Builders of automated guided vehicles, and laboratories that build mobile robots, need a ready-made servo drive wheel module. They choose it from a catalogue, bolt it to a chassis plate and plug it in. It carries its share of the vehicle, drives it both ways, reports its position and holds the vehicle on a ramp when power is lost. A worn wheel and a failed motor must each be replaceable while the rest stays bolted to the plate.

The plate has an 84 mm centring hole and six M6 bolts on a 100 mm circle. Everything that lies inside the vehicle must pass through that hole, though cables may be plugged in afterwards. The vehicle's driver gives three motor phases, 5 V for feedback with RS-422 inputs, and a 24 V output that drops out at an emergency stop. Its software expects 30 motor turns to one wheel turn.

The modules run indoors on dusty floors that are washed, in halls of up to 40 °C. The maker is a small precision machine shop that builds 800 a year. It cannot grind gear teeth and has no nitriding.

| Need | Target or limit |
|---|---|
| Wheel diameter | 160 mm |
| Motor power | 200 W continuous |
| Supply | 24 V, 288 W rated |
| Wheel speed at full power | 100 r/min |
| Torque at the wheel | at least 15 N m continuous, 45 N m peak |
| Holding torque without power | at least 50 N m |
| Weight carried by the wheel | 2,000 N |
| Free play at the tread, motor held | at most 0.5 mm |
| Reach outside the plate's outer face | at most 80 mm |
| Reach inside from the same face | at most 140 mm |
| Mass | at most 9 kg |
| Sealing | IP65 |

# The design

**What the wheel has to take**

At 100 r/min a 160 mm wheel travels at 0.84 m/s. With 30 motor turns to one, the motor runs at 3,000 r/min, where 200 W is 0.637 N m. At an assumed 90% efficiency the wheel gets 0.637 × 30 × 0.9 = 17.2 N m. A motor peak of 1.9 N m gives 51 N m.

Holding 50 N m at the wheel itself takes a large brake. On the motor's shaft, 2 N m does it, since 2 × 30 = 60 N m. A stop on that brake exceeds the motor's peak, so 60 N m at the wheel, or 750 N at the tread, sizes the gears. The other load is the 2,000 N of weight, which must never reach the motor's shaft.

**Where the motor goes**

Hiding the motor inside the wheel is attractive, but with brake and encoder it is 115 mm long and I have 80 mm outside the plate. Setting it beside the axis needs a belt or another gear stage, and it no longer passes the 84 mm hole. So it stands on the wheel's axis, behind the plate. I take the common 60 mm servo face: a 50 mm pilot, four M4 on a 70 mm circle and a 14 × 30 mm shaft.

**Thirty to one inside a wheel**

One planetary stage of 30:1 needs a ring 29 times its sun. With a 90 mm ring the sun would be 3.1 mm across. Two stages do it, 10:1 and 3:1.

In the second stage the planets sit on fixed pins and the ring turns. The largest part is then the output, and the wheel bolts straight onto it. The stage has a 30-tooth sun, three 30-tooth planets and a 90-tooth ring, at module 1 and 16 mm wide. It reverses the motion, which the driver must know.

The first stage has 12, 48 and 108 teeth at module 0.5, with its ring held. At module 1 that ring would be 108 mm on the pitch circle, larger than the main bearings' 100 mm seats. The natural place for this stage is next to the motor. But between the end of the 30 mm shaft and the second stage's planet pockets there are 8.4 mm, and carrier, planets and lid take 19.2 mm. I put it at the outer end, partly inside the outer main bearing, and reach it with a 7 mm shank through the hollow second sun. The shank's thinnest neck is 5 mm; at 2 N m it sees 16 × 2,000 / (π × 5³) = 81 MPa.

In a brake stop each second-stage mesh carries 60 / (3 × 0.045) = 444 N. The first sun's meshes carry 2 / (3 × 0.003) = 222 N on narrower teeth of half the module, so they govern; their strength must be worked out before release. Suns and planets are 16MnCr5, hobbed and case-hardened. Both rings are 42CrMo4, tempered to 30 HRC and broached in that state.

As teeth cannot be ground after the quench, each is cut 0.025 mm thin, so each mesh has 0.05 mm of play. With the needles' play, the second stage gives 0.124 mm at 45 mm radius, or 2.8 mrad. The first gives 0.062 mm at 15 mm, divided by 3, or 1.4 mrad. Together that is about 14 minutes of arc, or 0.33 mm at the tread.

**Carrying the vehicle**

The weight runs from tread to hub, output ring, two 80 × 100 × 10 mm ball bearings, a C45 frame and the plate. The bearings sit either side of the ring's teeth, 28 mm between centres, with the tread's middle 1 mm off their midpoint. The inner one carries 2,000 × 15/28 = 1,070 N. With a dynamic rating of about 12 kN, that is (12/1.07)³, some 1,400 million turns.

Their outer rings turn under the load and would creep in a loose seat, so they are pressed into N6 seats, and C3 clearance makes up for the press. The outer bearing sits on an end plate, which six M5 screws hold to three frame posts between the planets. The posts are about 18 mm wide at the narrowest.

The wheel is a separate C45 hub with a polyurethane tread (TPU) moulded on. Six M6 screws from the outer side hold it, and its 114.5 mm bore slides off over the 114 mm drum, so a new wheel goes on without opening the grease.

**A motor that unplugs**

The input shaft ends in a four-fingered sleeve round the motor's shaft, closed by a collar with one M4 screw. It is tightened in the open, before the motor goes in. Motor, input shaft and its bearing then plug into the adapter as one, and four M4 screws hold them. Those screws are reached along the motor's recessed corners, also inside the vehicle. The input bearing floats by 0.1 mm on an O-ring, since the motor's shaft already runs in two bearings.

Stator, rotor and brake are bought. The stator is shrunk into a length of extruded aluminium profile. The brake is spring-applied and sits behind the rear shield. The driver's 24 V output holds it off, so an emergency stop at full speed puts 204 × 0.84² / 2 = 72 J into it. Its maker has yet to confirm that a holding brake stands this. A magnet on the shaft's end turns under a sensor board, whose line driver feeds the RS-422 inputs.

**Making 800**

That number suits bar, tube and a lathe better than castings. Bearing seats and pilots that must agree are cut or ground in one holding where the shape allows. The motor's profile, the rings' broaches and the tread's mould are the main special tooling.

**Cables and water**

Power and encoder plugs sit on one side of the motor. The bare sockets pass the 84 mm hole and the plugs go on afterwards. No cable crosses the turning joint. Power contacts are 3 mm pins for 40 A, against a 36 A peak.

A lip seal with a dust lip runs behind a 1 mm gap at the flange, and O-rings close the cover, adapter and motor joints. Both lip seals are springless, because friction comes straight off the wheel's torque.

**Order of assembly**

Pins go into the frame, then the output ring with its inner bearing and seal, the second planets, the outer bearing and the end plate. The first-stage carrier slides in with the second sun on it. First ring and adapter follow. The finished motor plugs in while the first stage is still in view from the open end. Then come grease, cover, wheel and, in the vehicle, the plugs.

**Check against the brief**

- Wheel diameter: met, 160 mm.
- Motor power, 200 W continuous: to be tested. I estimate 60 W of motor loss and a case near 100 °C in a 40 °C hall, on a steel plate. That burns a hand, so a hot-surface sign is glued to the end of the motor's rear cap, which faces whoever reaches for the motor's screws. The module's instructions must say to let the motor cool before it is touched. The encoder board's connectors are rated for 105 °C, too near that estimate: their temperature has to be calculated, and hotter-rated ones fitted if need be.
- Supply: 200 + 60 + 7 W for the brake is 267 W. The 21 W left under 288 W rest on a guessed loss, so this isn't shown; the loss has to be worked out from the motor's data, then tested.
- Speed and ratio: met, 100 r/min and 30:1.
- Torque: 17.2 and 51 N m by calculation. Both targets hold down to 79% efficiency, which is to be tested.
- Holding: met, 60 N m at the brake's rating.
- Wheel load: 1,400 million turns for the inner bearing under the weight alone; its life with side force isn't shown. The tread's set under a parked vehicle is to be tested.
- Free play: 0.33 mm by calculation; quench distortion makes it a thing to measure.
- Reach: met, 71 mm outside and 125 mm inside.
- Plate: met. The adapter's rim centres in the hole. At 84 mm it would have no play, so it is turned to between 83.95 and 83.98 mm, which leaves 0.02 to 0.05 mm in an 84 mm hole. The six M6 threads accept bolts that enter by 6 to 12 mm.
- Replacing wheel or motor: met. Six screws free the wheel; two plugs, each with two small screws, and four M4 screws free the motor. The new motor's pinion has to find its mesh unseen, unless the cover is taken off too.
- Mass: 8.0 kg estimated; to be weighed.
- IP65: to be tested. The power socket is open to the motor's inside, so the motor is sealed only with its plug on.

The price of the short wheel is a narrow bearing pair. Every 100 N of side force at the tread adds 100 × 80/28 = 286 N to one bearing and takes as much off the other, so hard scrubbing turns shorten their life. By how much stays open until the buyer states the side forces; the bearings may have to be larger or further apart. Bare steel rusts on washed floors, and the hub and the output ring cannot be oiled against it: oil that reaches the tread takes the grip that stops the vehicle and holds it on a ramp. So their exposed faces are zinc-nickel plated, with the bearing seats, the teeth, the pilot between them and the hub's face under the tread masked. The frame's flange is only phosphated and needs that plating too, which isn't in the model yet.

design.py (build123d, millimetres) builds the pieces and their assembly, and ends with product, the parts list, where each made piece names the folder of its shop programs. Its other words: bodies: what moves as one, the first standing still; joins: how the copies of a body hold; joints: a tree, each at 0 in the pose drawn; couples: gears, screws, belts and cables; cables: drawn only; order: each copy with the way it comes from, and how far; show: about six seconds of the product at work; stands: false if it is held, hung or bolted down; mounted: what a wall, door or bench holds; planet: wheels on a carrier; part_of: the larger machine; in_place: wound, tied or threaded where it sits; carries: the load of its use; yearly: how many are made in a year; spec: the ratings, loads, sizes and flows of such a product; drives: what moves each axis; tolerances: datums, sizes and fits that matter, by piece. Part 1 of 3:

FILE: design.py
"""Servo drive wheel for guided vehicles: 200 W, 24 V, 30:1, 160 mm wheel.

 The motor drives the first sun through the hollow second
sun. The first stage (10:1, ring held) turns the second sun; the second stage (3:1, planets on fixed pins) turns the
output ring, which carries the wheel on two ball bearings."""

from math import acos, cos, degrees, dist, radians, sin, tan

from build123d import *


# ---------------------------------------------------------------- shop standards
EDGE, FINE, LEAD_IN = 0.5, 0.3, 1.0  # chamfers
PILOT_PLAY, PRESS, BEARING_FIT = 0.03, 0.02, 0.01  # off a pilot, on a pressed seat, under a turning inner ring (k5)
TIGHT, SHRINK = 0.03, 0.08  # on a hub that carries torque; on the stator, whose housing gains 0.05 on it when hot
PITCH = {2: 0.4, 2.5: 0.45, 3: 0.5, 4: 0.7, 5: 0.8, 6: 1.0}
CLEARANCE = {2: 2.2, 2.5: 2.7, 3: 3.4, 4: 4.5, 5: 5.5, 6: 6.6}
CAP_HEAD = {2: (3.8, 1.5), 3: (5.5, 2.5), 4: (7, 3), 5: (8.5, 4), 6: (10, 5)}  # ISO 4762: head, key
PAN_HEAD = {2: (4, 1.6), 2.5: (5, 2.1)}  # ISO 7045: head, height
SUNK_HEAD = 2.24  # ISO 10642: head over thread
MOUTH = 0.3  # chamfer of a tapped hole
RUN_OUT = 3  # pitches drilled below a blind thread
# Circlips DIN 471 by shaft: groove diameter, groove width, thickness, ring width, lug height
SHAFT_CLIP = {10: (9.6, 1.1, 1.0, 1.8, 3.3), 20: (19, 1.3, 1.2, 2.6, 4.0), 25: (23.9, 1.3, 1.2, 3.0, 4.4)}
# Static radial O-rings: inside diameter, cord, groove diameter, groove width
COVER_ORING, ADAPTER_ORING, MOTOR_ORING = (97, 2, 97, 2.65), (42, 2, 42, 2.65), (51.5, 1.5, 51.6, 2)
CUSHION_ORING = (31.5, 1.5, 34.4, 2)  # in the input bearing's seat
PILOT_ORING, PILOT_GLAND = (42, 2), (46, 1.5)  # face seal under the motor's pilot; its rebate, diameter and height

# ---------------------------------------------------------------- bearings and seals: bore, outside, width
MAIN_BORE, MAIN_D, MAIN_W = MAIN_BEARING = (80, 100, 10)  # 6816, with C3 clearance for its pressed outer ring
MAIN_FIT, MAIN_SEAT_BAND = 0.03, [-0.008, 0.014]  # N6: the outer rings turn under the load, and must not creep
SUN_BORE, SUN_SEAT, SUN_BEARING_W = SUN_BEARING = (25, 37, 7)  # 6805
INPUT_BORE, INPUT_SEAT, INPUT_BEARING_W = INPUT_BEARING = (20, 32, 7)  # 6804
FRONT_BORE, FRONT_SEAT, FRONT_W = FRONT_BEARING = (15, 32, 9)  # 6002
REAR_BORE, REAR_SEAT, REAR_W = REAR_BEARING = (12, 28, 8)  # 6001
SEAL_LAND, _, SEAL_W = MAIN_SEAL = (85, MAIN_D, 6)
_, SHAFT_SEAL_D, SHAFT_SEAL_W = SHAFT_SEAL = (FRONT_BORE, 25, 5)
PIN1_D, PLANET1_BORE, FACE1 = NEEDLES1 = (6, 9, 10)
PIN2_D, PLANET2_BORE, FACE2 = NEEDLES2 = (10, 13, 16)
WASHER1, WASHER2 = (PIN1_D, 12, 0.5), (PIN2_D, 16, 1)  # DIN 988
NEEDLE_PLAY, END_FLOAT = 0.012, 0.1
PLANET1_RACE, PLANET2_RACE = PLANET1_BORE + NEEDLE_PLAY, PLANET2_BORE + NEEDLE_PLAY  # G6, over pins of h5
INPUT_FLOAT = 0.1  # of the input bearing in its seat, so that it follows the motor's shaft
SHAFT_LAND = FRONT_BORE - 0.05  # the front bearing passes over the seal's track without touching it

# ---------------------------------------------------------------- gearing
PRESSURE_ANGLE, PLANETS = 20, 3
BACKLASH = 0.025  # off each tooth; with the needles' play it gives 14 minutes of arc at the wheel
RING_ADDENDUM = 0.8  # short ring teeth clear the planets' root fillets
# The ends of the teeth that slide into mesh are chamfered by one module, the first sun's by 1 mm
MODULE1, SUN1_TEETH, PLANET1_TEETH, RING1_TEETH, SHIFT1 = 0.5, 12, 48, 108, 0.3
MODULE2, SUN2_TEETH, PLANET2_TEETH, RING2_TEETH = 1.0, 30, 30, 90
ORBIT1 = MODULE1 * (SUN1_TEETH + PLANET1_TEETH) / 2
ORBIT2 = MODULE2 * (SUN2_TEETH + PLANET2_TEETH) / 2
SUN1_D, PLANET1_D = MODULE1 * (SUN1_TEETH + 2 + 2 * SHIFT1), MODULE1 * (PLANET1_TEETH + 2 - 2 * SHIFT1)
SUN2_D, PLANET2_D = MODULE2 * (SUN2_TEETH + 2), MODULE2 * (PLANET2_TEETH + 2)
RING1_TIPS, RING1_ROOT = (MODULE1 * (RING1_TEETH - 2 * SHIFT1 + more) for more in (-2 * RING_ADDENDUM, 2.5))
RING2_TIPS, RING2_ROOT = (MODULE2 * (RING2_TEETH + more) for more in (-2 * RING_ADDENDUM, 2.5))
RATIO1, RATIO2 = 1 + RING1_TEETH / SUN1_TEETH, RING2_TEETH / SUN2_TEETH
PLANET_ANGLE = 30  # first planet of each stage, from +x
WINDOW1, WINDOW2 = FACE1 + 2 * (WASHER1[2] + END_FLOAT), FACE2 + 2 * (WASHER2[2] + END_FLOAT)
MAIN_GAP = 18  # between the main bearings

# ---------------------------------------------------------------- wheel
TREAD_D, TREAD_W = 160, 55
SHOULDER_D, SHOULDER_W, SHOULDER_R, CROWN_R = 152, 8, 3, 15
HUB_D, HUB_W = 142, 57
HUB_RIM_BORE, HUB_WEB_BORE, HUB_WEB = 137, 114.5, 27
KEY_GROOVES, KEY_GROOVE_W, KEY_GROOVE_DEPTH = 3, 5, 2  # the tread locks into them
RIM_D, RIM_PCD, RIM_HOLES, WHEEL_ANGLE = 135, 126, 6, 34
RIM_T = 12
GAP = 1  # labyrinth round the fixed flange
BOLT_RELIEF_D, BOLT_RELIEF = 108, 4.5  # under the chassis holes, so that an M6 may enter them by 6 to 12
DRUM_D, DRUM_RELIEF = 114, 95
COVER_T, COVER_FLOOR, COVER_SPIGOT, COVER_BORE, COVER_GROOVE = 6, 3, 6.5, 90, 3.3
COVER_PCD, COVER_SCREWS, COVER_SINK, COVER_THREAD = 106, 6, (6, 3.3), 6.5
COVER_JACKS, JACK_ANGLE = 2, 30  # M4 holes by which the cover is jacked off its O-ring

# ---------------------------------------------------------------- fixed frame and adapter
FLANGE_D, FLANGE_T, CHASSIS_PCD, CHASSIS_HOLES = 110, 8, 100, 6
ADAPTER_D, ADAPTER_T, ADAPTER_PCD, ADAPTER_SCREWS, ADAPTER_SINK = 84, 10, 71, 6, (10, 5.5)
ADAPTER_THREAD, SPIGOT_D, SPIGOT_L, ADAPTER_GROOVE = 9, 45, 14.5, 6
NOSE_D, NOSE_BORE, CHAMBER_D, INPUT_LIP, INPUT_LIP_T = 36.8, 34, 38, 29, 1.5
POST_D, FRAME_BORE, WINDOW2_R, POST_RELIEF = 79.5, 34, 17, 1
POST_PCD, POST_SPREAD, POST_THREAD = 70, 12, 12  # two M5 in each post
POST_ANGLES = [PLANET_ANGLE + 60 + 120 * k + s * POST_SPREAD for k in range(PLANETS) for s in (-1, 1)]
PIN2_END_D, PIN2_END_L, PIN2_SEAT, GREASE_BORE, GREASE_HOLE = 8, 7.5, 8.5, 3, 2
END_WEB, END_BORE, RING1_SPIGOT, SHIM_T, SHIM_D = 5.4, 45, 61, 0.5, 86
RING1_FLANGE, RING1_BOSS_D, RING1_BOSS = 4, 60, 2

# ---------------------------------------------------------------- carrier, second sun, input shaft
CARRIER_D, CARRIER_T, CARRIER_RECESS, CARRIER_BORE, WINDOW1_R = 44, 5, 28, 8, 13.2
CARRIER_COLLAR, CARRIER_HUB, CARRIER_HUB_L = 22, 16, 16
LID_T, LID_BORE, LID_PCD, LID_THREAD = 3, 10, 35, 6.5
PIN1_END_D, PIN1_SHORT, PIN1_EDGE = 4.5, 0.2, 0.2
KEY_W, KEY_L, KEY_DEPTH, KEYWAY_TOP = 5, 14, 3, 10.3  # DIN 6885 A
SUN2_W, SUN2_SHOULDER, SUN2_STEP, SUN2_JOURNAL, SUN2_RECESS = FACE2 + 1, 27.4, 2, 10, 21
SUN1_W, NECK_D, NECK_L, NECK_R, SHANK_D = FACE1 + 1.5, 5, 7, 1, 7
CUP_D, CUP_L, INPUT_SHOULDER, INPUT_STEP, INPUT_JOURNAL = 18, 9.5, 22.5, 2, 12.5
SLEEVE_D, SLEEVE_SLIT, SLIT_SAW_D, SLIT_SAW_OVER, CLAMP_PLAY = 17, 1, 40, 7, 0.01
COLLAR_D, COLLAR_W, COLLAR_SLIT, CLAMP_OFFSET, CLAMP_SEAT, CLAMP_SINK = 34, 10, 1.5, 12, 4.5, 7.4

# ---------------------------------------------------------------- motor
# Standard 60 mm servo face: pilot 50, four holes on a 70 circle, shaft 14 x 30
MOTOR_W, MOTOR_PCD, PILOT_D, PILOT_H, SHAFT_D, SHAFT_L = 60, 70, 50, 3, 14, 30
MOTOR_FLANGE_T, MOTOR_CORNER_D, FLANGE_NOTCH_H = 8, 80, 5.5
HOUSING_L, SHIELD_T, CAP_L = 64, 4, 39
FLUTE, FLUTE_SLANT, FLUTE_R, RIB_R = 19.5, 4.5, 3.1, 1.5  # the recessed corners, with slanted floors
TIE_X, TIE_Y = 16.5, 26.5
TIES = [(-TIE_X, -TIE_Y), (TIE_Y, -TIE_X), (TIE_X, TIE_Y), (-TIE_Y, TIE_X)]
CAP_SCREWS = [(-x, y) for x, y in TIES]
HEAD_NOTCH, CAP_NOTCH, NOTCH_H, CAP_EDGE_R = 3.3, 4, 4, 1
MOTOR_BORE, JOINT_SPIGOT, JOINT_GROOVE, BLANK_D, CORNER_THREAD = 54, 4.5, 2.2, 73, 9
PILOT_BORE, PILOT_FLOOR, SEAL_LIP_D, FRONT_SEAT_Z = 39, 0.5, 19, 6
COIL_GAP = 1.5  # between the motor's flange and the winding's end turns
STOP_BORE, STACK_Z = 49, 21  # the stator is shrunk in from the front, up to this narrower bore
STACK_L, STATOR_BORE, YOKE_BORE, SLOTS, COIL_OVER, COIL_W, TOOTH_W = 30, 30, 48, 12, 5.5, 8, 4
ROTOR_D, ROTOR_CORE, ROTOR_BORE, POLES, POLE_GAP = 29, 24, 16, 10, 1
SHAFT_COLLAR, SHAFT_BODY, SHAFT_NECK, BRAKE_SEAT, BRAKE_FLAT = 19, 15.5, 11.5, 10, 4
SHIELD_BORE, WAVE_GAP, WAVE_WASHER, WAVE_PRESS = 14, 1.2, (22, 27.5, 0.3), 0.8
SKIRT_D, SKIRT_BORE, SKIRT_L, BRAKE_PILOT_H = 31, 28.5, 12, 2
CAP_BORE, CAP_FLOOR = 51, 3
SIGN_D, SIGN_T, SIGN_R = 36, 0.2, 2  # hot-surface sign: circle through its corners, thickness, corner radius
BRAKE_D, BRAKE_H, BRAKE_BORE, BRAKE_PCD, BRAKE_ANGLE, BRAKE_THREAD = 50, 18, 20, 42, 30, 8
DISC_D, DISC_T, DISC_Z, BRAKE_HUB_D, BRAKE_HUB_Z, BRAKE_HUB_L = 35, 3, 10, 17, 9.5, 7
BRAKE_LEAD, BRAKE_LEAD_HOLE = (-20, -3.8), 5.5  # the brake's plug passes the hole
MAGNET_D, MAGNET_H, HOLDER_D, HOLDER_H, STEM_D, STEM_L, SHAFT_TIP = 6, 2.5, 8, 3.5, 5, 6, 2.5
BOARD_D, BOARD_T, BOARD_FLAT, BOARD_PCD, SPACER_L, SPACER_AF, SPACER_STUD = 44, 1.6, 16, 36, 7, 4.5, 4
HEADER, BOARD_PLUG, HEADER_X = (5.35, 12, 3.2), (5.5, 11, 2.2), 0.8 - BOARD_FLAT  # Pico-Clasp, ten ways

# Cable housings on the -x side; their screws stand at y = +-, z from the housing's middle
ENCODER_W, ENCODER_BASE, ENCODER_EAR, ENCODER_H = 27, 4.5, 8.5, 11.5
ENCODER_LID, ENCODER_LID_T = (15, 23), 1.2
ENCODER_PLUG_SCREW, NOZZLE_AT, NOZZLE_TILT, NOZZLE_L = (10.5, 10), (-8, -8), 25, 6
ENCODER_SCREW, ENCODER_SLOT, ENCODER_SLOT_Z = (10.5, 0), (14, 6), 7  # in line with the board's header
SLOT_R, SOCKET_THREAD, SOCKET_BOSS, PLUG_WELL = 2, 4.2, 1, 2.5
GASKET_W, GASKET_T, GASKET_SEAT = 1.2, 1.5, 1.2  # under each socket
POWER_W, POWER_BASE, POWER_H, POWER_HOOD = 24, 4.5, 12.5, 6
POWER_SCREW, POWER_PLUG_SCREW, POWER_SINK = (9.8, 0), (8.8, 5.5), 2
POWER_SLOT, POWER_SLOT_Z, POWER_WELL, WELL_R = (12, 10), 2.5, (13, 11, 84), 1.5
NOSE_SEAL, NOSE_GLAND, NOSE_SEAL_AT = (1, 0.9), (0.8, 1.4), 3.3  # depth and width, round the power plug's nose
# The winding's and the brake's plugs latch side by side in the back of the power socket, and their pins are its contacts
INSERT, INSERT_BACK, INSERT_STOP, BRAKE_CORNER = (10.4, 8.4), 4, 0.4, (2.4, 0.4)
LATCH_L, LATCH_T, LATCH_SLOT = 5, 0.5, 0.4
BARB, BARB_L, BARB_W, BARB_Z, BARB_ROOM = 0.3, 0.5, 5, -2, 0.2
PHASE_PIN, SIGNAL_PIN, PIN_L = 3, 0.8, 5.5  # contacts for 40 A and 2 A
PHASE_PINS = [(-2.5, -2.1), (0, 2.1), (2.5, -2.1)]
BRAKE_PINS = [(3.6, 1.4), (3.6, 3)]
THERMISTOR_PINS = [(-x, z) for x, z in BRAKE_PINS]
POWER_EXIT, BRAKE_EXIT = (-7, 3.5), (-7, -6)

# ---------------------------------------------------------------- heights above the floor
HUB_Z = COVER_T  # the cover stands proud of the wheel
RIM_Z = HUB_Z + HUB_W
ADAPTER_Z = RIM_Z + FLANGE_T
MOTOR_Z = ADAPTER_Z + ADAPTER_T
HOUSING_Z = MOTOR_Z + MOTOR_FLANGE_T
SHIELD_Z = HOUSING_Z + HOUSING_L
CAP_Z = SHIELD_Z + SHIELD_T
ENCODER_Z, POWER_Z = MOTOR_Z + 95.5, MOTOR_Z + 59
INNER_MAIN_Z = RIM_Z - BOLT_RELIEF - SEAL_W - MAIN_W
STAGE2_Z = INNER_MAIN_Z - MAIN_GAP / 2
OUTER_MAIN_Z = INNER_MAIN_Z - MAIN_GAP - MAIN_W
POST_Z, WINDOW_Z = STAGE2_Z - WINDOW2 / 2, STAGE2_Z + WINDOW2 / 2
RING1_Z = OUTER_MAIN_Z - SHIM_T
CARRIER_Z = POST_Z - END_WEB
STAGE1_Z = CARRIER_Z - WINDOW1 / 2
SUN_BEARING_Z = STAGE2_Z + SUN2_W / 2 + SUN2_STEP
INPUT_Z = ADAPTER_Z - SPIGOT_L + EDGE
COLLAR_Z = INPUT_Z + INPUT_JOURNAL + COLLAR_W / 2
REAR_BEARING_Z = SHIELD_Z - REAR_W / 2
BRAKE_Z = CAP_Z + JOINT_SPIGOT
SHAFT_END_Z = BRAKE_Z + BRAKE_HUB_Z + BRAKE_HUB_L + SHAFT_TIP
BOARD_Z = BRAKE_Z + BRAKE_H + SPACER_L


# ================================================================ sketches and cutters that pieces share
def broken(corners):
    """Corners (diameter, z) or (diameter, z, chamfer) of a turned section, as points (radius, z)."""
    points, out = [(c[0] / 2, c[1]) for c in corners], []
    for k, (corner, here) in enumerate(zip(corners, points)):
        if len(corner) == 2:
            out.append(here)
            continue
        for there in (points[k - 1], points[(k + 1) % len(points)]):
            share = corner[2] / dist(here, there)
            out.append(tuple(a + (b - a) * share for a, b in zip(here, there)))
    return out


def half_section(corners):
    """The half section of a turned piece, to revolve about Z."""
    with BuildSketch(Plane.XZ) as section:
        Polygon(*broken(corners), align=None)
    return section.sketch


def with_stock(corners, tips, stock):
    """A gear's half section with stock on the tips, which its toothed outline trims."""
    return half_section([(tips + stock, c[1], *(v + abs(stock) / 2 for v in c[2:])) if c[0] == tips else c for c in corners])


def ring_section(bore, outside, z0, z1):
    return half_section([(bore, z0), (outside, z0), (outside, z1), (bore, z1)])


def oring_groove(oring, z):
    _, cord, floor, width = oring
    return ring_section(floor, floor + 4 * cord, z - width / 2, z + width / 2)


def clip_groove(shaft, z):
    floor, width = SHAFT_CLIP[shaft][:2]
    return ring_section(floor, shaft + 1, z, z + width)


def polar(radius, angle):
    return radius * cos(radians(angle)), radius * sin(radians(angle))


def circle_of(diameter, count, start=0):
    return [polar(diameter / 2, start + 360 * k / count) for k in range(count)]


def tapped(size, depth, blind=True):
    """The cutter of a tapped hole that goes down from z = 0."""
    core, drilled = size - PITCH[size], depth + RUN_OUT * PITCH[size]
    floor = [(core, -depth), (core, -drilled), (0, -drilled)] if blind else [(0, -depth)]
    with BuildPart() as cutter:
        revolve(half_section([(0, 0), (size + 2 * MOUTH, 0), (size, -MOUTH), (size, -depth), *floor]), Axis.Z)
    return cutter.part


def pin_seat(diameter, depth):
    """The cutter of a reamed hole with a lead-in, which goes down from z = 0."""
    with BuildPart() as cutter:
        revolve(half_section([(0, 0), (diameter + 2 * MOUTH, 0), (diameter, -MOUTH), (diameter, -depth), (0, -depth)]), Axis.Z)
    return cutter.part


def flank(module, teeth, shift, thinner, inner, outer):
    """Points (radius, angle from the tooth's middle) along an involute flank between two diameters."""
    alpha, pitch = radians(PRESSURE_ANGLE), module * teeth / 2
    base = pitch * cos(alpha)
    half = radians(90 / teeth) + (shift * module * tan(alpha) - thinner / 2) / pitch + tan(alpha) - alpha
    start = max(inner / 2, base)
    radii = [start + (outer / 2 - start) * share for share in (0, 0.08, 0.3, 0.6, 1)]
    return [(r, degrees(half - tan(acos(base / r)) + acos(base / r))) for r in radii]


def toothed(side, teeth, root, turn=0):
    """A toothed outline patterned from one tooth and its gap, with the middle of a tooth at the angle turn."""
    tip, foot, step = side[-1][0], side[0][1], 360 / teeth
    rising, falling = ([polar(r, way * a) for r, a in side] for way in (-1, 1))
    with BuildLine(mode=Mode.PRIVATE) as tooth:
        Spline(*rising)
        ThreePointArc(rising[-1], (tip, 0), falling[-1])
        Spline(*falling[::-1])
        if root / 2 < side[0][0]:
            Line(polar(root / 2, -foot), rising[0])
            Line(falling[0], polar(root / 2, foot))
        ThreePointArc(*[polar(root / 2, a) for a in (foot, step / 2, step - foot)])
    return Face(Wire([edge.rotate(Axis.Z, turn + k * step) for k in range(teeth) for edge in tooth.edges()]))


def gear(module, teeth, shift):
    """A spur gear's outline, with a tooth on +x."""
    tips = module * (teeth + 2 + 2 * shift)
    root = tips - 4.5 * module
    return toothed(flank(module, teeth, shift, BACKLASH, root, tips), teeth, root)


def tooth_gaps(outline, tips):
    """What the hob takes from a blank."""
    with BuildSketch() as gaps:
        Circle(tips / 2 + 1)
        add(outline, mode=Mode.SUBTRACT)
    return gaps.sketch


def ring_gaps(side, teeth):
    """What the broach takes from a ring gear, leaving a tooth on +x."""
    return toothed(side, teeth, 2 * side[0][0], 180 / teeth)


RING1_FLANK = flank(MODULE1, RING1_TEETH, -SHIFT1, -BACKLASH, RING1_TIPS, RING1_ROOT)
RING2_FLANK = flank(MODULE2, RING2_TEETH, 0, -BACKLASH, RING2_TIPS, RING2_ROOT)


def motor_outline():
    """The motor's square section with its four recessed corners."""
    half = MOTOR_W / 2
    with BuildSketch() as outline:
        Rectangle(MOTOR_W, 2 * FLUTE)
        Rectangle(2 * FLUTE, MOTOR_W)
        chamfer([v for v in outline.vertices() if max(abs(v.X), abs(v.Y)) < half - 1], FLUTE_SLANT)
        fillet([v for v in outline.vertices() if max(abs(v.X), abs(v.Y)) < half - 1], FLUTE_R)
        fillet([v for v in outline.vertices() if max(abs(v.X), abs(v.Y)) > half - 1], RIB_R)
    return outline.sketch


def head_notches(screws, radius):
    """Room round the heads of the corner screws, open to the side and to the recessed corner."""
    size = 6 * radius
    with BuildSketch() as notches:
        with Locations(*[tuple(v + (size / 2 - radius) * (1 if v > 0 else -1) for v in at) for at in screws]):
            RectangleRounded(size, size, radius)
    return notches.sketch


def side_face(out):
    """A plane parallel to the motor's -x side, looking outward: its x is the product's -y, its y is up."""
    return Plane((-out, 0, 0), x_dir=(0, -1, 0), z_dir=(-1, 0, 0))


def pair(at, rise=0):
    return [(-at[0], at[1] + rise), (at[0], at[1] + rise)]


# ================================================================ wheel
KEY_GROOVE_D = HUB_D - 2 * KEY_GROOVE_DEPTH
KEY_GROOVE_STARTS = [-HUB_WEB * (k + 0.5) / KEY_GROOVES - KEY_GROOVE_W / 2 for k in range(KEY_GROOVES)]  # over the hub's web
HUB_IN_TREAD = HUB_W / 2 - RIM_T


def tread_section(stock=0):
    """With the ribs that fill the hub's grooves; stock is what the lathe takes off the running face."""
    half, radius = TREAD_W / 2, TREAD_D / 2 + stock
    flat = half - SHOULDER_W * (2 * radius - SHOULDER_D) / (TREAD_D - SHOULDER_D)
    with BuildSketch(Plane.XZ) as section:
        Polygon((HUB_D / 2, -half), (SHOULDER_D / 2, -half), (radius, -flat), (radius, flat), (SHOULDER_D / 2, half),
                (HUB_D / 2, half), align=None)
        crown, shoulder = section.vertices().group_by(Axis.X)[-1], section.vertices().group_by(Axis.X)[-2]
        fillet(crown, CROWN_R)
        fillet([v for v in section.vertices() if abs(v.X - shoulder[0].X) < 0.01], SHOULDER_R)
        with Locations(*[(KEY_GROOVE_D / 2, HUB_IN_TREAD + z) for z in KEY_GROOVE_STARTS]):
            Rectangle(KEY_GROOVE_DEPTH + 1, KEY_GROOVE_W, align=Align.MIN)
    return section.sketch


def make_tread():
    """Polyurethane, Shore A 90, moulded onto the grooved, knurled and primed hub, then turned true. Origin: its middle."""
    with BuildPart() as tread:
        revolve(tread_section(), Axis.Z)
    return tread.part


HUB_SECTION = [
    (HUB_RIM_BORE, RIM_T - HUB_W, EDGE), (HUB_D, RIM_T - HUB_W, EDGE), (HUB_D, RIM_T, EDGE), (RIM_D, RIM_T, EDGE),
    (RIM_D, 0), (HUB_WEB_BORE, 0, LEAD_IN), (HUB_WEB_BORE, -HUB_WEB, EDGE), (HUB_RIM_BORE, -HUB_WEB)]


def make_wheel_hub():
    """Centred on the output ring's flange and bolted to it from the outer side. Origin: the joint face.

    Its grooves hold the tread sideways; the lands between them are knurled to drive it.
    """
    with BuildPart() as hub:
        revolve(half_section(HUB_SECTION), Axis.Z)
        for z in KEY_GROOVE_STARTS:
            revolve(ring_section(KEY_GROOVE_D, TREAD_D, z, z + KEY_GROOVE_W), Axis.Z, mode=Mode.SUBTRACT)
        with PolarLocations(RIM_PCD / 2, RIM_HOLES):
            Hole(CLEARANCE[6] / 2)
    return hub.part


DRUM_TOP, DRUM_END, MAIN_SEAT = RIM_Z - STAGE2_Z, COVER_T - STAGE2_Z, MAIN_D - MAIN_FIT
OUTPUT_RING_SECTION = [
    (MAIN_SEAT, DRUM_END, LEAD_IN), (DRUM_D, DRUM_END, EDGE), (DRUM_D, DRUM_TOP - RIM_T),
    (RIM_D - PILOT_PLAY, DRUM_TOP - RIM_T, EDGE), (RIM_D - PILOT_PLAY, DRUM_TOP, FINE),
    (FLANGE_D + 2 * GAP, DRUM_TOP, FINE), (FLANGE_D + 2 * GAP, DRUM_TOP - GAP), (BOLT_RELIEF_D, DRUM_TOP - GAP, FINE),
    (BOLT_RELIEF_D, DRUM_TOP - BOLT_RELIEF), (MAIN_SEAT, DRUM_TOP - BOLT_RELIEF, EDGE),
    (MAIN_SEAT, MAIN_GAP / 2), (DRUM_RELIEF, MAIN_GAP / 2), (DRUM_RELIEF, FACE2 / 2), (RING2_TIPS, FACE2 / 2),
    (RING2_TIPS, -FACE2 / 2, MODULE2), (DRUM_RELIEF, -FACE2 / 2), (DRUM_RELIEF, -MAIN_GAP / 2), (MAIN_SEAT, -MAIN_GAP / 2)]


def make_output_ring():
    """The turning ring gear with a bearing seat on each side of its teeth. Origin: the middle of the teeth."""
    with BuildPart() as ring:
        revolve(with_stock(OUTPUT_RING_SECTION, RING2_TIPS, -1), Axis.Z)
        with Locations((0, 0, DRUM_TOP)), PolarLocations(RIM_PCD / 2, RIM_HOLES):
            add(tapped(6, RIM_T, blind=False), mode=Mode.SUBTRACT)
        with Locations((0, 0, DRUM_END)), PolarLocations(COVER_PCD / 2, COVER_SCREWS):
            add(tapped(3, COVER_THREAD), rotation=(180, 0, 0), mode=Mode.SUBTRACT)
        extrude(Pos(0, 0, -MAIN_GAP / 2) * ring_gaps(RING2_FLANK, RING2_TEETH), MAIN_GAP, dir=(0, 0, 1), mode=Mode.SUBTRACT)
    return ring.part


COVER_SECTION = [
    (0, -COVER_T), (DRUM_D, -COVER_T, EDGE), (DRUM_D, 0, FINE), (MAIN_SEAT - PILOT_PLAY, 0),
    (MAIN_SEAT - PILOT_PLAY, COVER_SPIGOT, EDGE), (COVER_BORE, COVER_SPIGOT, EDGE), (COVER_BORE, COVER_FLOOR - COVER_T),
    (0, COVER_FLOOR - COVER_T)]


def make_outer_cover():
    """Shuts the grease in at the wheel's outer face. Origin: the joint face"""
    with BuildPart() as cover:
        revolve(half_section(COVER_SECTION), Axis.Z)
        revolve(oring_groove(COVER_ORING, COVER_GROOVE), Axis.Z, mode=Mode.SUBTRACT)
        with Locations(Plane.XY.offset(-COVER_T).reverse()), PolarLocations(COVER_PCD / 2, COVER_SCREWS):
            CounterBoreHole(CLEARANCE[3] / 2, COVER_SINK[0] / 2, COVER_SINK[1])
        with Locations((0, 0, -COVER_T)), PolarLocations(COVER_PCD / 2, COVER_JACKS, JACK_ANGLE):
            add(tapped(4, COVER_T, blind=False), rotation=(180, 0, 0), mode=Mode.SUBTRACT)
    return cover.part


# ================================================================ fixed frame
POST_SCREWS = [polar(POST_PCD / 2, a) for a in POST_ANGLES]
POST_END, WINDOW_TOP, MAIN_SHOULDER = POST_Z - RIM_Z, WINDOW_Z - RIM_Z, INNER_MAIN_Z + MAIN_W - RIM_Z
SPIGOT_FLOOR, SUN_SHOULDER = FLANGE_T - SPIGOT_L - EDGE, SUN_BEARING_Z - RIM_Z
FRAME_SECTION = [
    (FRAME_BORE, POST_END + POST_RELIEF, EDGE), (END_BORE, POST_END + POST_RELIEF), (END_BORE, POST_END, FINE),
    (POST_D, POST_END, EDGE), (POST_D, WINDOW_TOP - EDGE - LEAD_IN),
    (MAIN_BORE, WINDOW_TOP - EDGE), (MAIN_BORE, MAIN_SHOULDER), (SEAL_LAND, MAIN_SHOULDER, EDGE), (SEAL_LAND, 0),
    (FLANGE_D, 0, FINE), (FLANGE_D, FLANGE_T, EDGE), (SPIGOT_D, FLANGE_T, LEAD_IN), (SPIGOT_D, SPIGOT_FLOOR),
    (SUN_SEAT, SPIGOT_FLOOR, EDGE), (SUN_SEAT, SUN_SHOULDER), (FRAME_BORE, SUN_SHOULDER)]


def make_frame():
    """Chassis flange, hardened seal land, bearing seat and three posts between the second planets. Origin: under the flange."""
    with BuildPart() as frame:
        revolve(half_section(FRAME_SECTION), Axis.Z)
        with BuildSketch(Plane.XY.offset(POST_END)):
            with PolarLocations(ORBIT2, PLANETS, PLANET_ANGLE):
                Circle(WINDOW2_R)
        extrude(amount=WINDOW2, mode=Mode.SUBTRACT)
        with Locations((0, 0, WINDOW_TOP)), PolarLocations(ORBIT2, PLANETS, PLANET_ANGLE):
            add(pin_seat(PIN2_END_D - PRESS, PIN2_SEAT), rotation=(180, 0, 0), mode=Mode.SUBTRACT)
        with Locations(*[(x, y, POST_END) for x, y in POST_SCREWS]):
            add(tapped(5, POST_THREAD), rotation=(180, 0, 0), mode=Mode.SUBTRACT)
        with Locations((0, 0, FLANGE_T)):
            with PolarLocations(CHASSIS_PCD / 2, CHASSIS_HOLES):
                add(tapped(6, FLANGE_T, blind=False), mode=Mode.SUBTRACT)
            with PolarLocations(ADAPTER_PCD / 2, ADAPTER_SCREWS):
                add(tapped(5, ADAPTER_THREAD), mode=Mode.SUBTRACT)
    return frame.part


END_T = POST_Z - RING1_Z
END_PLATE_SECTION = [
    (RING1_SPIGOT, -END_T, EDGE), (MAIN_BORE, -END_T, FINE), (MAIN_BORE, 0, EDGE), (END_BORE, 0, FINE),
    (END_BORE, -END_WEB, FINE), (RING1_SPIGOT, -END_WEB)]


def make_end_plate():
    """The frame's outer half: located by the planet pins, it carries the outer bearing. Origin: the joint face"""
    with BuildPart() as plate:
        revolve(half_section(END_PLATE_SECTION), Axis.Z)
        with PolarLocations(ORBIT2, PLANETS, PLANET_ANGLE):
            Hole((PIN2_D + PILOT_PLAY) / 2)
        with Locations(*POST_SCREWS):
            Hole(CLEARANCE[5] / 2)
    return plate.part


RING1_TOP, RING1_END = END_T - END_WEB - 2 * END_FLOAT, -RING1_FLANGE - RING1_BOSS
FIRST_RING_SECTION = [
    (RING1_TIPS, RING1_END), (RING1_BOSS_D, RING1_END, EDGE), (RING1_BOSS_D, -RING1_FLANGE),
    (SEAL_LAND, -RING1_FLANGE, EDGE), (SEAL_LAND, 0, FINE), (RING1_SPIGOT - PILOT_PLAY, 0),
    (RING1_SPIGOT - PILOT_PLAY, RING1_TOP, EDGE), (RING1_TIPS, RING1_TOP, MODULE1)]


def make_first_ring():
    """The fixed ring gear; its flange retains the outer main bearing. Origin: the joint face"""
    with BuildPart() as ring:
        revolve(with_stock(FIRST_RING_SECTION, RING1_TIPS, -1), Axis.Z)
        with Locations(*POST_SCREWS):
            Hole(CLEARANCE[5] / 2)
        extrude(Pos(0, 0, -FACE1) * ring_gaps(RING1_FLANK, RING1_TEETH), 2 * FACE1, dir=(0, 0, 1), mode=Mode.SUBTRACT)
    return ring.part


SHIM_BORE = MAIN_BORE + 0.3


def make_bearing_shim():
    """Takes the end play out of the main bearings"""
    with BuildPart() as shim:
        with BuildSketch():
            Circle(SHIM_D / 2)
            Circle(SHIM_BORE / 2, mode=Mode.SUBTRACT)
        extrude(amount=SHIM_T)
    return shim.part


NOSE_END, INPUT_FLOOR = SUN_BEARING_Z + SUN_BEARING_W + END_FLOAT - ADAPTER_Z, -SPIGOT_L
PILOT_SEAT, CHAMBER_FLOOR = ADAPTER_T - PILOT_H - 0.2, COLLAR_Z - COLLAR_W / 2 - GAP - ADAPTER_Z
GLAND_FLOOR, NOSE_TOP = ADAPTER_T - PILOT_H - PILOT_GLAND[1], INPUT_FLOOR - INPUT_LIP_T
FLOATING_SEAT, CUSHION_Z = INPUT_SEAT + INPUT_FLOAT, INPUT_Z + INPUT_BEARING_W / 2 - ADAPTER_Z
ADAPTER_RIM, ADAPTER_RIM_BAND = ADAPTER_D - PILOT_PLAY, [-0.02, 0.01]  # it centres in the chassis plate's hole
ADAPTER_SECTION = [
    (NOSE_BORE, NOSE_END), (NOSE_D, NOSE_END, FINE), (NOSE_D, -SPIGOT_L), (SPIGOT_D - PILOT_PLAY, -SPIGOT_L, EDGE),
    (SPIGOT_D - PILOT_PLAY, 0), (ADAPTER_RIM, 0, FINE), (ADAPTER_RIM, ADAPTER_T, EDGE), (PILOT_D, ADAPTER_T, FINE),
    (PILOT_D, PILOT_SEAT), (PILOT_GLAND[0], PILOT_SEAT, FINE), (PILOT_GLAND[0], GLAND_FLOOR), (CHAMBER_D, GLAND_FLOOR, FINE),
    (CHAMBER_D, CHAMBER_FLOOR), (FLOATING_SEAT, CHAMBER_FLOOR, LEAD_IN), (FLOATING_SEAT, INPUT_FLOOR), (INPUT_LIP, INPUT_FLOOR),
    (INPUT_LIP, NOSE_TOP), (NOSE_BORE, NOSE_TOP)]


def make_adapter():
    """Carries the motor, and the input bearing on an O-ring; its nose retains the sun's bearing. Origin: the joint face."""
    cushion_d, half = CUSHION_ORING[2], CUSHION_ORING[3] / 2
    with BuildPart() as adapter:
        revolve(half_section(ADAPTER_SECTION), Axis.Z)
        revolve(oring_groove(ADAPTER_ORING, -ADAPTER_GROOVE), Axis.Z, mode=Mode.SUBTRACT)
        revolve(ring_section(INPUT_LIP, cushion_d, CUSHION_Z - half, CUSHION_Z + half), Axis.Z, mode=Mode.SUBTRACT)
        with Locations((0, 0, ADAPTER_T)):
            with PolarLocations(ADAPTER_PCD / 2, ADAPTER_SCREWS):
                CounterBoreHole(CLEARANCE[5] / 2, ADAPTER_SINK[0] / 2, ADAPTER_SINK[1])
                CounterSinkHole(CLEARANCE[5] / 2, ADAPTER_SINK[0] / 2 + FINE, counter_sink_angle=90)
            with PolarLocations(MOTOR_PCD / 2, 4, 45):
                add(tapped(4, ADAPTER_T, blind=False), mode=Mode.SUBTRACT)
    return adapter.part


# ================================================================ gears, carrier and input
def planet_section(bore, tips, width, module):
    return [(bore, -width / 2, FINE), (tips, -width / 2, module), (tips, width / 2, module), (bore, width / 2, FINE)]


FIRST_PLANET_SECTION = planet_section(PLANET1_RACE, PLANET1_D, FACE1, MODULE1)
SECOND_PLANET_SECTION = planet_section(PLANET2_RACE, PLANET2_D, FACE2, MODULE2)


def make_first_planet():
    """Its ground bore is the needles' outer race."""
    with BuildPart() as planet:
        revolve(with_stock(FIRST_PLANET_SECTION, PLANET1_D, 1), Axis.Z)
        extrude(tooth_gaps(gear(MODULE1, PLANET1_TEETH, -SHIFT1), PLANET1_D), FACE1, both=True, mode=Mode.SUBTRACT)
    return planet.part


def make_second_planet():
    """Its ground bore is the needles' outer race."""
    with BuildPart() as planet:
        revolve(with_stock(SECOND_PLANET_SECTION, PLANET2_D, 1), Axis.Z)
        extrude(tooth_gaps(gear(MODULE2, PLANET2_TEETH, 0), PLANET2_D), FACE2, both=True, mode=Mode.SUBTRACT)
    return planet.part


PIN1_TOP, PIN1_FOOT, PIN1_END = CARRIER_T - PIN1_SHORT, END_FLOAT - WINDOW1, PIN1_SHORT - WINDOW1 - LID_T
FIRST_PIN_SECTION = [
    (0, PIN1_END), (PIN1_END_D, PIN1_END, FINE), (PIN1_END_D, PIN1_FOOT), (PIN1_D, PIN1_FOOT, PIN1_EDGE), (PIN1_D, 0),
    (PIN1_END_D, 0), (PIN1_END_D, PIN1_TOP, FINE), (0, PIN1_TOP)]
PIN2_SHOULDER, GREASE_Z = WINDOW_Z - CARRIER_Z, STAGE2_Z - CARRIER_Z
PIN2_L = PIN2_SHOULDER + PIN2_END_L
SECOND_PIN_SECTION = [
    (0, 0), (PIN2_D, 0, EDGE), (PIN2_D, PIN2_SHOULDER), (PIN2_END_D, PIN2_SHOULDER), (PIN2_END_D, PIN2_L, EDGE), (0, PIN2_L)]


def make_first_pin():
    """The needles' inner race, trapped by its shoulders between carrier and lid. Origin: the shoulder that it is pressed to."""
    with BuildPart() as pin:
        revolve(half_section(FIRST_PIN_SECTION), Axis.Z)
    return pin.part


def make_second_pin():
    """Pressed into the frame up to its shoulder, with a grease way to the needles; the first ring covers its other end."""
    with BuildPart() as pin:
        revolve(half_section(SECOND_PIN_SECTION), Axis.Z)
        Hole(GREASE_BORE / 2, GREASE_Z + GREASE_HOLE)
        with Locations(Plane.YZ.shift_origin((0, 0, GREASE_Z))):
            Hole(GREASE_HOLE / 2)
    return pin.part


HUB_FOOT = STAGE2_Z - SUN2_W / 2 - CARRIER_Z
CARRIER_SECTION = [
    (CARRIER_RECESS, -WINDOW1, FINE), (CARRIER_D, -WINDOW1, FINE), (CARRIER_D, CARRIER_T, FINE),
    (CARRIER_COLLAR, CARRIER_T), (CARRIER_COLLAR, HUB_FOOT), (CARRIER_HUB + TIGHT, HUB_FOOT),
    (CARRIER_HUB + TIGHT, HUB_FOOT + CARRIER_HUB_L, EDGE), (CARRIER_BORE, HUB_FOOT + CARRIER_HUB_L, LEAD_IN),
    (CARRIER_BORE, 0), (CARRIER_RECESS, 0)]
KEY_Z = HUB_FOOT + CARRIER_HUB_L / 2
LID_SCREWS = circle_of(LID_PCD, PLANETS, 60)


def make_carrier():
    """The first stage's carrier, keyed into the second sun. Origin: the face toward its planets."""
    with BuildPart() as carrier:
        revolve(half_section(CARRIER_SECTION), Axis.Z)
        with BuildSketch():
            with PolarLocations(ORBIT1, PLANETS):
                Circle(WINDOW1_R)
        extrude(amount=-WINDOW1, mode=Mode.SUBTRACT)
        with PolarLocations(ORBIT1, PLANETS):
            add(pin_seat(PIN1_END_D - PRESS, CARRIER_T), rotation=(180, 0, 0), mode=Mode.SUBTRACT)
        with Locations(*[(x, y, -WINDOW1) for x, y in LID_SCREWS]):
            add(tapped(3, LID_THREAD), rotation=(180, 0, 0), mode=Mode.SUBTRACT)
        with BuildSketch(Plane.YZ.offset(CARRIER_HUB / 2 - KEY_DEPTH)):
            with Locations((0, KEY_Z)):
                SlotOverall(KEY_L, KEY_W, rotation=90)
        extrude(amount=KEY_W, mode=Mode.SUBTRACT)
    return carrier.part


def make_carrier_lid():
    """Carries the outer ends of the first pins. Origin: its outer face."""
    with BuildPart() as lid:
        with BuildSketch():
            Circle(CARRIER_D / 2)
            Circle(LID_BORE / 2, mode=Mode.SUBTRACT)
        extrude(amount=LID_T)
        with PolarLocations(ORBIT1, PLANETS):
            Hole((PIN1_END_D + PILOT_PLAY) / 2)
        with Locations(Plane.XY.reverse()), Locations(*LID_SCREWS):
            CounterSinkHole(CLEARANCE[3] / 2, 3 * SUNK_HEAD / 2, counter_sink_angle=90)
    return lid.part


SUN2_SEAT = SUN2_W / 2 + SUN2_STEP
SECOND_SUN_SECTION = [
    (CARRIER_HUB, -SUN2_W / 2, EDGE), (SUN2_D, -SUN2_W / 2), (SUN2_D, SUN2_W / 2, MODULE2), (SUN2_SHOULDER, SUN2_W / 2),
    (SUN2_SHOULDER, SUN2_SEAT), (SUN_BORE + BEARING_FIT, SUN2_SEAT),
    (SUN_BORE + BEARING_FIT, SUN2_SEAT + SUN2_JOURNAL, FINE), (SUN2_RECESS, SUN2_SEAT + SUN2_JOURNAL, FINE),
    (SUN2_RECESS, SUN2_W / 2), (CARRIER_HUB, SUN2_W / 2)]


def make_second_sun():
    """Hollow, so that the input shaft passes through it. Origin: the middle of the teeth."""
    with BuildPart() as sun:
        revolve(with_stock(SECOND_SUN_SECTION, SUN2_D, 1), Axis.Z)
        extrude(tooth_gaps(gear(MODULE2, SUN2_TEETH, 0), SUN2_D), SUN2_W / 2, both=True, mode=Mode.SUBTRACT)
        revolve(clip_groove(SUN_BORE, SUN2_SEAT + SUN_BEARING_W), Axis.Z, mode=Mode.SUBTRACT)
        Box(KEYWAY_TOP, KEY_W, SUN2_W, align=(Align.MIN, Align.CENTER, Align.CENTER), mode=Mode.SUBTRACT)
    return sun.part


NECK_Z, SLEEVE_TOP = STAGE1_Z + FACE1 / 2 + EDGE - INPUT_Z, INPUT_JOURNAL + COLLAR_W
SUN1_END, SLEEVE_FLOOR = NECK_Z - SUN1_W, MOTOR_Z - SHAFT_L - INPUT_Z
INPUT_SHAFT_SECTION = [
    (0, SUN1_END), (SUN1_D, SUN1_END, LEAD_IN), (SUN1_D, NECK_Z), (SHANK_D, NECK_Z), (SHANK_D, -CUP_L - 2), (SHANK_D + 4, -CUP_L),
    (CUP_D, -CUP_L, EDGE), (CUP_D, -INPUT_STEP), (INPUT_SHOULDER, -INPUT_STEP, FINE), (INPUT_SHOULDER, 0, FINE),
    (INPUT_BORE + BEARING_FIT, 0), (INPUT_BORE + BEARING_FIT, INPUT_JOURNAL, FINE), (SLEEVE_D - PILOT_PLAY, INPUT_JOURNAL),
    (SLEEVE_D - PILOT_PLAY, SLEEVE_TOP, FINE), (SHAFT_D, SLEEVE_TOP, EDGE), (SHAFT_D, SLEEVE_FLOOR), (0, SLEEVE_FLOOR)]


def make_input_shaft():
    """The first sun on a slender shank; the motor's shaft bottoms in its four-fingered sleeve. Origin: the bearing's shoulder."""
    with BuildPart() as shaft:
        revolve(with_stock(INPUT_SHAFT_SECTION, SUN1_D, 1), Axis.Z)
        with BuildSketch(Plane.XZ) as neck:  # the hob runs out here
            with Locations((NECK_D / 2, NECK_Z)):
                RectangleRounded(NECK_D, NECK_L, NECK_R, align=Align.MIN)
        revolve(axis=Axis.Z, mode=Mode.SUBTRACT)
        teeth = tooth_gaps(gear(MODULE1, SUN1_TEETH, SHIFT1), SUN1_D)
        extrude(Pos(0, 0, SUN1_END) * teeth, SUN1_W + NECK_L / 2, dir=(0, 0, 1), mode=Mode.SUBTRACT)
        revolve(clip_groove(INPUT_BORE, INPUT_BEARING_W), Axis.Z, mode=Mode.SUBTRACT)
        with Locations((0, 0, SLEEVE_TOP + SLIT_SAW_OVER)), PolarLocations(0, 2, angular_range=180):
            Cylinder(SLIT_SAW_D / 2, SLEEVE_SLIT, rotation=(0, 90, 0), mode=Mode.SUBTRACT)
    return shaft.part


COLLAR_SECTION = [(SLEEVE_D, -COLLAR_W / 2, EDGE), (COLLAR_D, -COLLAR_W / 2, FINE), (COLLAR_D, COLLAR_W / 2, FINE),
                  (SLEEVE_D, COLLAR_W / 2, EDGE)]


def make_clamp_collar():
    """Slit on +y; its screw draws the input shaft's sleeve onto the motor's shaft. Origin: its middle."""
    with BuildPart() as collar:
        revolve(half_section(COLLAR_SECTION), Axis.Z)
        Box(COLLAR_SLIT, COLLAR_D, COLLAR_W, align=(Align.CENTER, Align.MIN, Align.CENTER), mode=Mode.SUBTRACT)
        with Locations(Plane.YZ.offset(CLAMP_SEAT)), Locations((CLAMP_OFFSET, 0)):
            Hole(4 / 2)
            Hole(CLEARANCE[4] / 2, CLAMP_SEAT)
        with BuildSketch(Plane.YZ.offset(CLAMP_SEAT)):  # a notch for the screw's head
            SlotCenterPoint((COLLAR_D / 2, 0), (CLAMP_OFFSET, 0), CLAMP_SINK)
        extrude(amount=COLLAR_D, mode=Mode.SUBTRACT)
    return collar.part


# ================================================================ motor
JOINT_D, FRONT_TOP = MOTOR_BORE - PILOT_PLAY, FRONT_SEAT_Z + FRONT_W
SHAFT_SEAL_Z, MOTOR_FLANGE_TOP = FRONT_SEAT_Z - FINE - SHAFT_SEAL_W, STACK_Z - COIL_OVER - COIL_GAP
MOTOR_FLANGE_SECTION = [
    (PILOT_BORE, -PILOT_H, FINE), (PILOT_D - PILOT_PLAY, -PILOT_H, FINE), (PILOT_D - PILOT_PLAY, 0),
    (MOTOR_CORNER_D, 0, EDGE), (MOTOR_CORNER_D, MOTOR_FLANGE_T), (JOINT_D, MOTOR_FLANGE_T), (JOINT_D, MOTOR_FLANGE_TOP, EDGE),
    (FRONT_SEAT, MOTOR_FLANGE_TOP, EDGE), (FRONT_SEAT, FRONT_SEAT_Z),
    (SHAFT_SEAL_D, FRONT_SEAT_Z, FINE), (SHAFT_SEAL_D, SHAFT_SEAL_Z), (SEAL_LIP_D, SHAFT_SEAL_Z),
    (SEAL_LIP_D, -PILOT_FLOOR), (PILOT_BORE, -PILOT_FLOOR)]

def make_motor_flange():
    """Carries the front bearing and the seal. Origin: the mounting face."""
    x, y = TIES[0]
    with BuildPart() as flange:
        revolve(half_section(MOTOR_FLANGE_SECTION), Axis.Z)
        revolve(oring_groove(MOTOR_ORING, MOTOR_FLANGE_T + JOINT_GROOVE), Axis.Z, mode=Mode.SUBTRACT)
        Box(MOTOR_W, MOTOR_W, 2 * FRONT_TOP, mode=Mode.INTERSECT)
        with PolarLocations(MOTOR_PCD / 2, 4, 45):
            Hole(CLEARANCE[4] / 2)
        with Locations(*TIES):
            Hole(CLEARANCE[3] / 2)
        with BuildSketch(mode=Mode.PRIVATE) as notch:  # for a screw's head, open to the side
            SlotCenterPoint((x, -MOTOR_W / 2), (x, y), 2 * HEAD_NOTCH)
        with BuildSketch():
            with PolarLocations(0, 4):
                add(notch.sketch)
        extrude(amount=FLANGE_NOTCH_H, mode=Mode.SUBTRACT)
    return flange.part


STACK_STOP, JOINT_SEAT = STACK_Z + STACK_L - MOTOR_FLANGE_T, JOINT_SPIGOT + EDGE
HOUSING_SECTION = [
    (MOTOR_BORE, 0, EDGE), (BLANK_D, 0), (BLANK_D, HOUSING_L), (MOTOR_BORE, HOUSING_L, EDGE), (MOTOR_BORE, HOUSING_L - JOINT_SEAT),
    (STOP_BORE, HOUSING_L - JOINT_SEAT, FINE), (STOP_BORE, STACK_STOP, FINE), (MOTOR_BORE, STACK_STOP)]


def make_stator_housing():
    """A length of extruded profile, thick enough behind the stator for blind socket screws. Origin: its front face."""
    with BuildPart() as housing:
        extrude(motor_outline(), HOUSING_L)
        revolve(half_section(HOUSING_SECTION), Axis.Z, mode=Mode.INTERSECT)
        with Locations(*TIES):
            add(tapped(3, CORNER_THREAD), rotation=(180, 0, 0), mode=Mode.SUBTRACT)
        with Locations(*[(x, y, HOUSING_L) for x, y in TIES + CAP_SCREWS]):
            add(tapped(3, CORNER_THREAD), mode=Mode.SUBTRACT)
        with BuildSketch(side_face(MOTOR_W / 2)):
            with Locations((0, POWER_Z + POWER_SLOT_Z - HOUSING_Z)):
                RectangleRounded(*POWER_SLOT, SLOT_R)
        extrude(amount=-MOTOR_W / 4, mode=Mode.SUBTRACT)
        with Locations(side_face(MOTOR_W / 2)), Locations(*pair(POWER_SCREW, POWER_Z - HOUSING_Z)):
            add(tapped(2.5, SOCKET_THREAD), mode=Mode.SUBTRACT)
    return housing.part


SHIELD_TOP, WAVE_SEAT = SHIELD_T + JOINT_SPIGOT, REAR_W / 2 + WAVE_GAP
SKIRT_END, BRAKE_PILOT, BRAKE_PILOT_TOP = -JOINT_SPIGOT - SKIRT_L, BRAKE_BORE - PILOT_PLAY, SHIELD_TOP + BRAKE_PILOT_H
REAR_SHIELD_SECTION = [
    (SKIRT_BORE, SKIRT_END, FINE), (SKIRT_D, SKIRT_END, FINE), (SKIRT_D, -JOINT_SPIGOT), (JOINT_D, -JOINT_SPIGOT, EDGE),
    (JOINT_D, 0), (BLANK_D, 0), (BLANK_D, SHIELD_T), (JOINT_D, SHIELD_T), (JOINT_D, SHIELD_TOP, EDGE), (BRAKE_PILOT, SHIELD_TOP),
    (BRAKE_PILOT, BRAKE_PILOT_TOP, FINE), (SHIELD_BORE, BRAKE_PILOT_TOP, FINE), (SHIELD_BORE, WAVE_SEAT), (REAR_SEAT, WAVE_SEAT),
    (REAR_SEAT, -JOINT_SPIGOT), (SKIRT_BORE, -JOINT_SPIGOT - LEAD_IN)]


def make_rear_shield():
    """Carries the rear bearing, and the brake on a pilot; its skirt keeps the leads off the shaft. Origin: the stator's side."""
    with BuildPart() as shield:
        revolve(half_section(REAR_SHIELD_SECTION), Axis.Z)
        for z in (-JOINT_GROOVE, SHIELD_T + JOINT_GROOVE):
            revolve(oring_groove(MOTOR_ORING, z), Axis.Z, mode=Mode.SUBTRACT)
        extrude(motor_outline(), -SKIRT_END, both=True, mode=Mode.INTERSECT)
        with Locations(*TIES, *CAP_SCREWS):
            Hole(CLEARANCE[3] / 2)
        with Locations(BRAKE_LEAD):
            Hole(BRAKE_LEAD_HOLE / 2)
        with Locations((0, 0, SHIELD_TOP)), PolarLocations(BRAKE_PCD / 2, 3, BRAKE_ANGLE):
            add(tapped(3, BRAKE_THREAD), mode=Mode.SUBTRACT)
    return shield.part


REAR_CAP_SECTION = [
    (MOTOR_BORE, 0, EDGE), (BLANK_D, 0), (BLANK_D, CAP_L), (0, CAP_L), (0, CAP_L - CAP_FLOOR), (CAP_BORE, CAP_L - CAP_FLOOR),
    (CAP_BORE, JOINT_SEAT, EDGE), (MOTOR_BORE, JOINT_SEAT)]


def cap_top():
    """The motor's section, with each recessed corner widened round a screw's head."""
    with BuildSketch() as top:
        add(motor_outline())
        smooth = top.vertices()
        add(head_notches(CAP_SCREWS, CAP_NOTCH), mode=Mode.SUBTRACT)
        cut = [v for v in top.vertices() if min(v.distance_to(old) for old in smooth) > 0.01]
        fillet([v for v in cut if max(abs(v.X), abs(v.Y)) > MOTOR_W / 2 - 1 or min(abs(v.X), abs(v.Y)) > FLUTE], RIB_R)
    return top.sketch


def make_rear_cap():
    """A deep cup over brake and encoder, notched for the heads of the corner screws. Origin: the joint face."""
    with BuildPart() as cap:
        extrude(motor_outline(), CAP_L - NOTCH_H)
        extrude(cap_top(), CAP_L, dir=(0, 0, 1))
        fillet(cap.edges().group_by(Axis.Z)[-1], CAP_EDGE_R)
        revolve(half_section(REAR_CAP_SECTION), Axis.Z, mode=Mode.INTERSECT)
        extrude(head_notches(TIES, HEAD_NOTCH), NOTCH_H, mode=Mode.SUBTRACT)
        with Locations(*CAP_SCREWS):
            Hole(CLEARANCE[3] / 2)
        with BuildSketch(side_face(MOTOR_W / 2)):
            with Locations((0, ENCODER_Z + ENCODER_SLOT_Z - CAP_Z)):
                RectangleRounded(*ENCODER_SLOT, SLOT_R)
        extrude(amount=-MOTOR_W / 4, mode=Mode.SUBTRACT)
        with Locations(side_face(MOTOR_W / 2)), Locations(*pair(ENCODER_SCREW, ENCODER_Z - CAP_Z)):
            add(tapped(2, SOCKET_THREAD), mode=Mode.SUBTRACT)
    return cap.part


REAR_SHOULDER, BRAKE_SHOULDER, SHAFT_END = REAR_BEARING_Z - MOTOR_Z, BRAKE_Z + BRAKE_HUB_Z - MOTOR_Z, SHAFT_END_Z - MOTOR_Z
STEM_HOLE = STEM_L + 1
FRONT_JOURNAL, REAR_JOURNAL = FRONT_BORE + BEARING_FIT, REAR_BORE + BEARING_FIT
DRIVE_END, LAND_TOP = SHAFT_D - CLAMP_PLAY, FRONT_SEAT_Z - LEAD_IN
MOTOR_SHAFT_SECTION = [
    (0, -SHAFT_L), (DRIVE_END, -SHAFT_L, EDGE), (DRIVE_END, -LEAD_IN), (SHAFT_LAND, 0), (SHAFT_LAND, LAND_TOP),
    (FRONT_JOURNAL, FRONT_SEAT_Z), (FRONT_JOURNAL, FRONT_TOP), (SHAFT_COLLAR, FRONT_TOP, FINE), (SHAFT_COLLAR, STACK_Z, FINE),
    (ROTOR_BORE + TIGHT, STACK_Z), (ROTOR_BORE + TIGHT, STACK_Z + STACK_L), (SHAFT_BODY, STACK_Z + STACK_L + LEAD_IN),
    (SHAFT_BODY, REAR_SHOULDER, FINE), (REAR_JOURNAL, REAR_SHOULDER), (REAR_JOURNAL, REAR_SHOULDER + REAR_W),
    (SHAFT_NECK, REAR_SHOULDER + REAR_W + LEAD_IN), (SHAFT_NECK, BRAKE_SHOULDER), (BRAKE_SEAT - PILOT_PLAY, BRAKE_SHOULDER),
    (BRAKE_SEAT - PILOT_PLAY, SHAFT_END, FINE), (0, SHAFT_END)]


def make_motor_shaft():
    """Origin: in the motor's mounting face"""
    with BuildPart() as shaft:
        revolve(half_section(MOTOR_SHAFT_SECTION), Axis.Z)
        revolve(clip_groove(BRAKE_SEAT, BRAKE_SHOULDER + BRAKE_HUB_L), Axis.Z, mode=Mode.SUBTRACT)
        with Locations((BRAKE_FLAT, 0, BRAKE_SHOULDER)):  # the flat that drives the brake's hub
            Box(BRAKE_SEAT, BRAKE_SEAT, SHAFT_L, align=(Align.MIN, Align.CENTER, Align.MIN), mode=Mode.SUBTRACT)
        with Locations((0, 0, SHAFT_END)):
            Hole(STEM_D / 2, STEM_HOLE)
    return shaft.part


MAGNET_POCKET = MAGNET_D + 0.05
MAGNET_HOLDER_SECTION = [
    (0, -STEM_L), (STEM_D - PILOT_PLAY, -STEM_L, EDGE), (STEM_D - PILOT_PLAY, 0), (HOLDER_D, 0, FINE), (HOLDER_D, HOLDER_H, FINE),
    (MAGNET_POCKET, HOLDER_H), (MAGNET_POCKET, HOLDER_H - MAGNET_H), (0, HOLDER_H - MAGNET_H)]


def make_magnet_holder():
    """Brass, to keep the encoder's magnet away from the steel shaft. Origin: its shoulder"""
    with BuildPart() as holder:
        revolve(half_section(MAGNET_HOLDER_SECTION), Axis.Z)
    return holder.part


BOARD_HOLES = circle_of(BOARD_PCD, 3)


def make_encoder_board():
    """The angle sensor lies at the origin and faces the magnet"""
    with BuildPart() as board:
        with BuildSketch():
            Circle(BOARD_D / 2)
            with Locations((-BOARD_FLAT - BOARD_D / 2, 0)):  # a bay for the lead's plug
                RectangleRounded(BOARD_D, HEADER[1] + 4, 1, mode=Mode.SUBTRACT)
            with Locations(*BOARD_HOLES):
                Circle(CLEARANCE[2.5] / 2, mode=Mode.SUBTRACT)
        extrude(amount=BOARD_T)
    return board.part
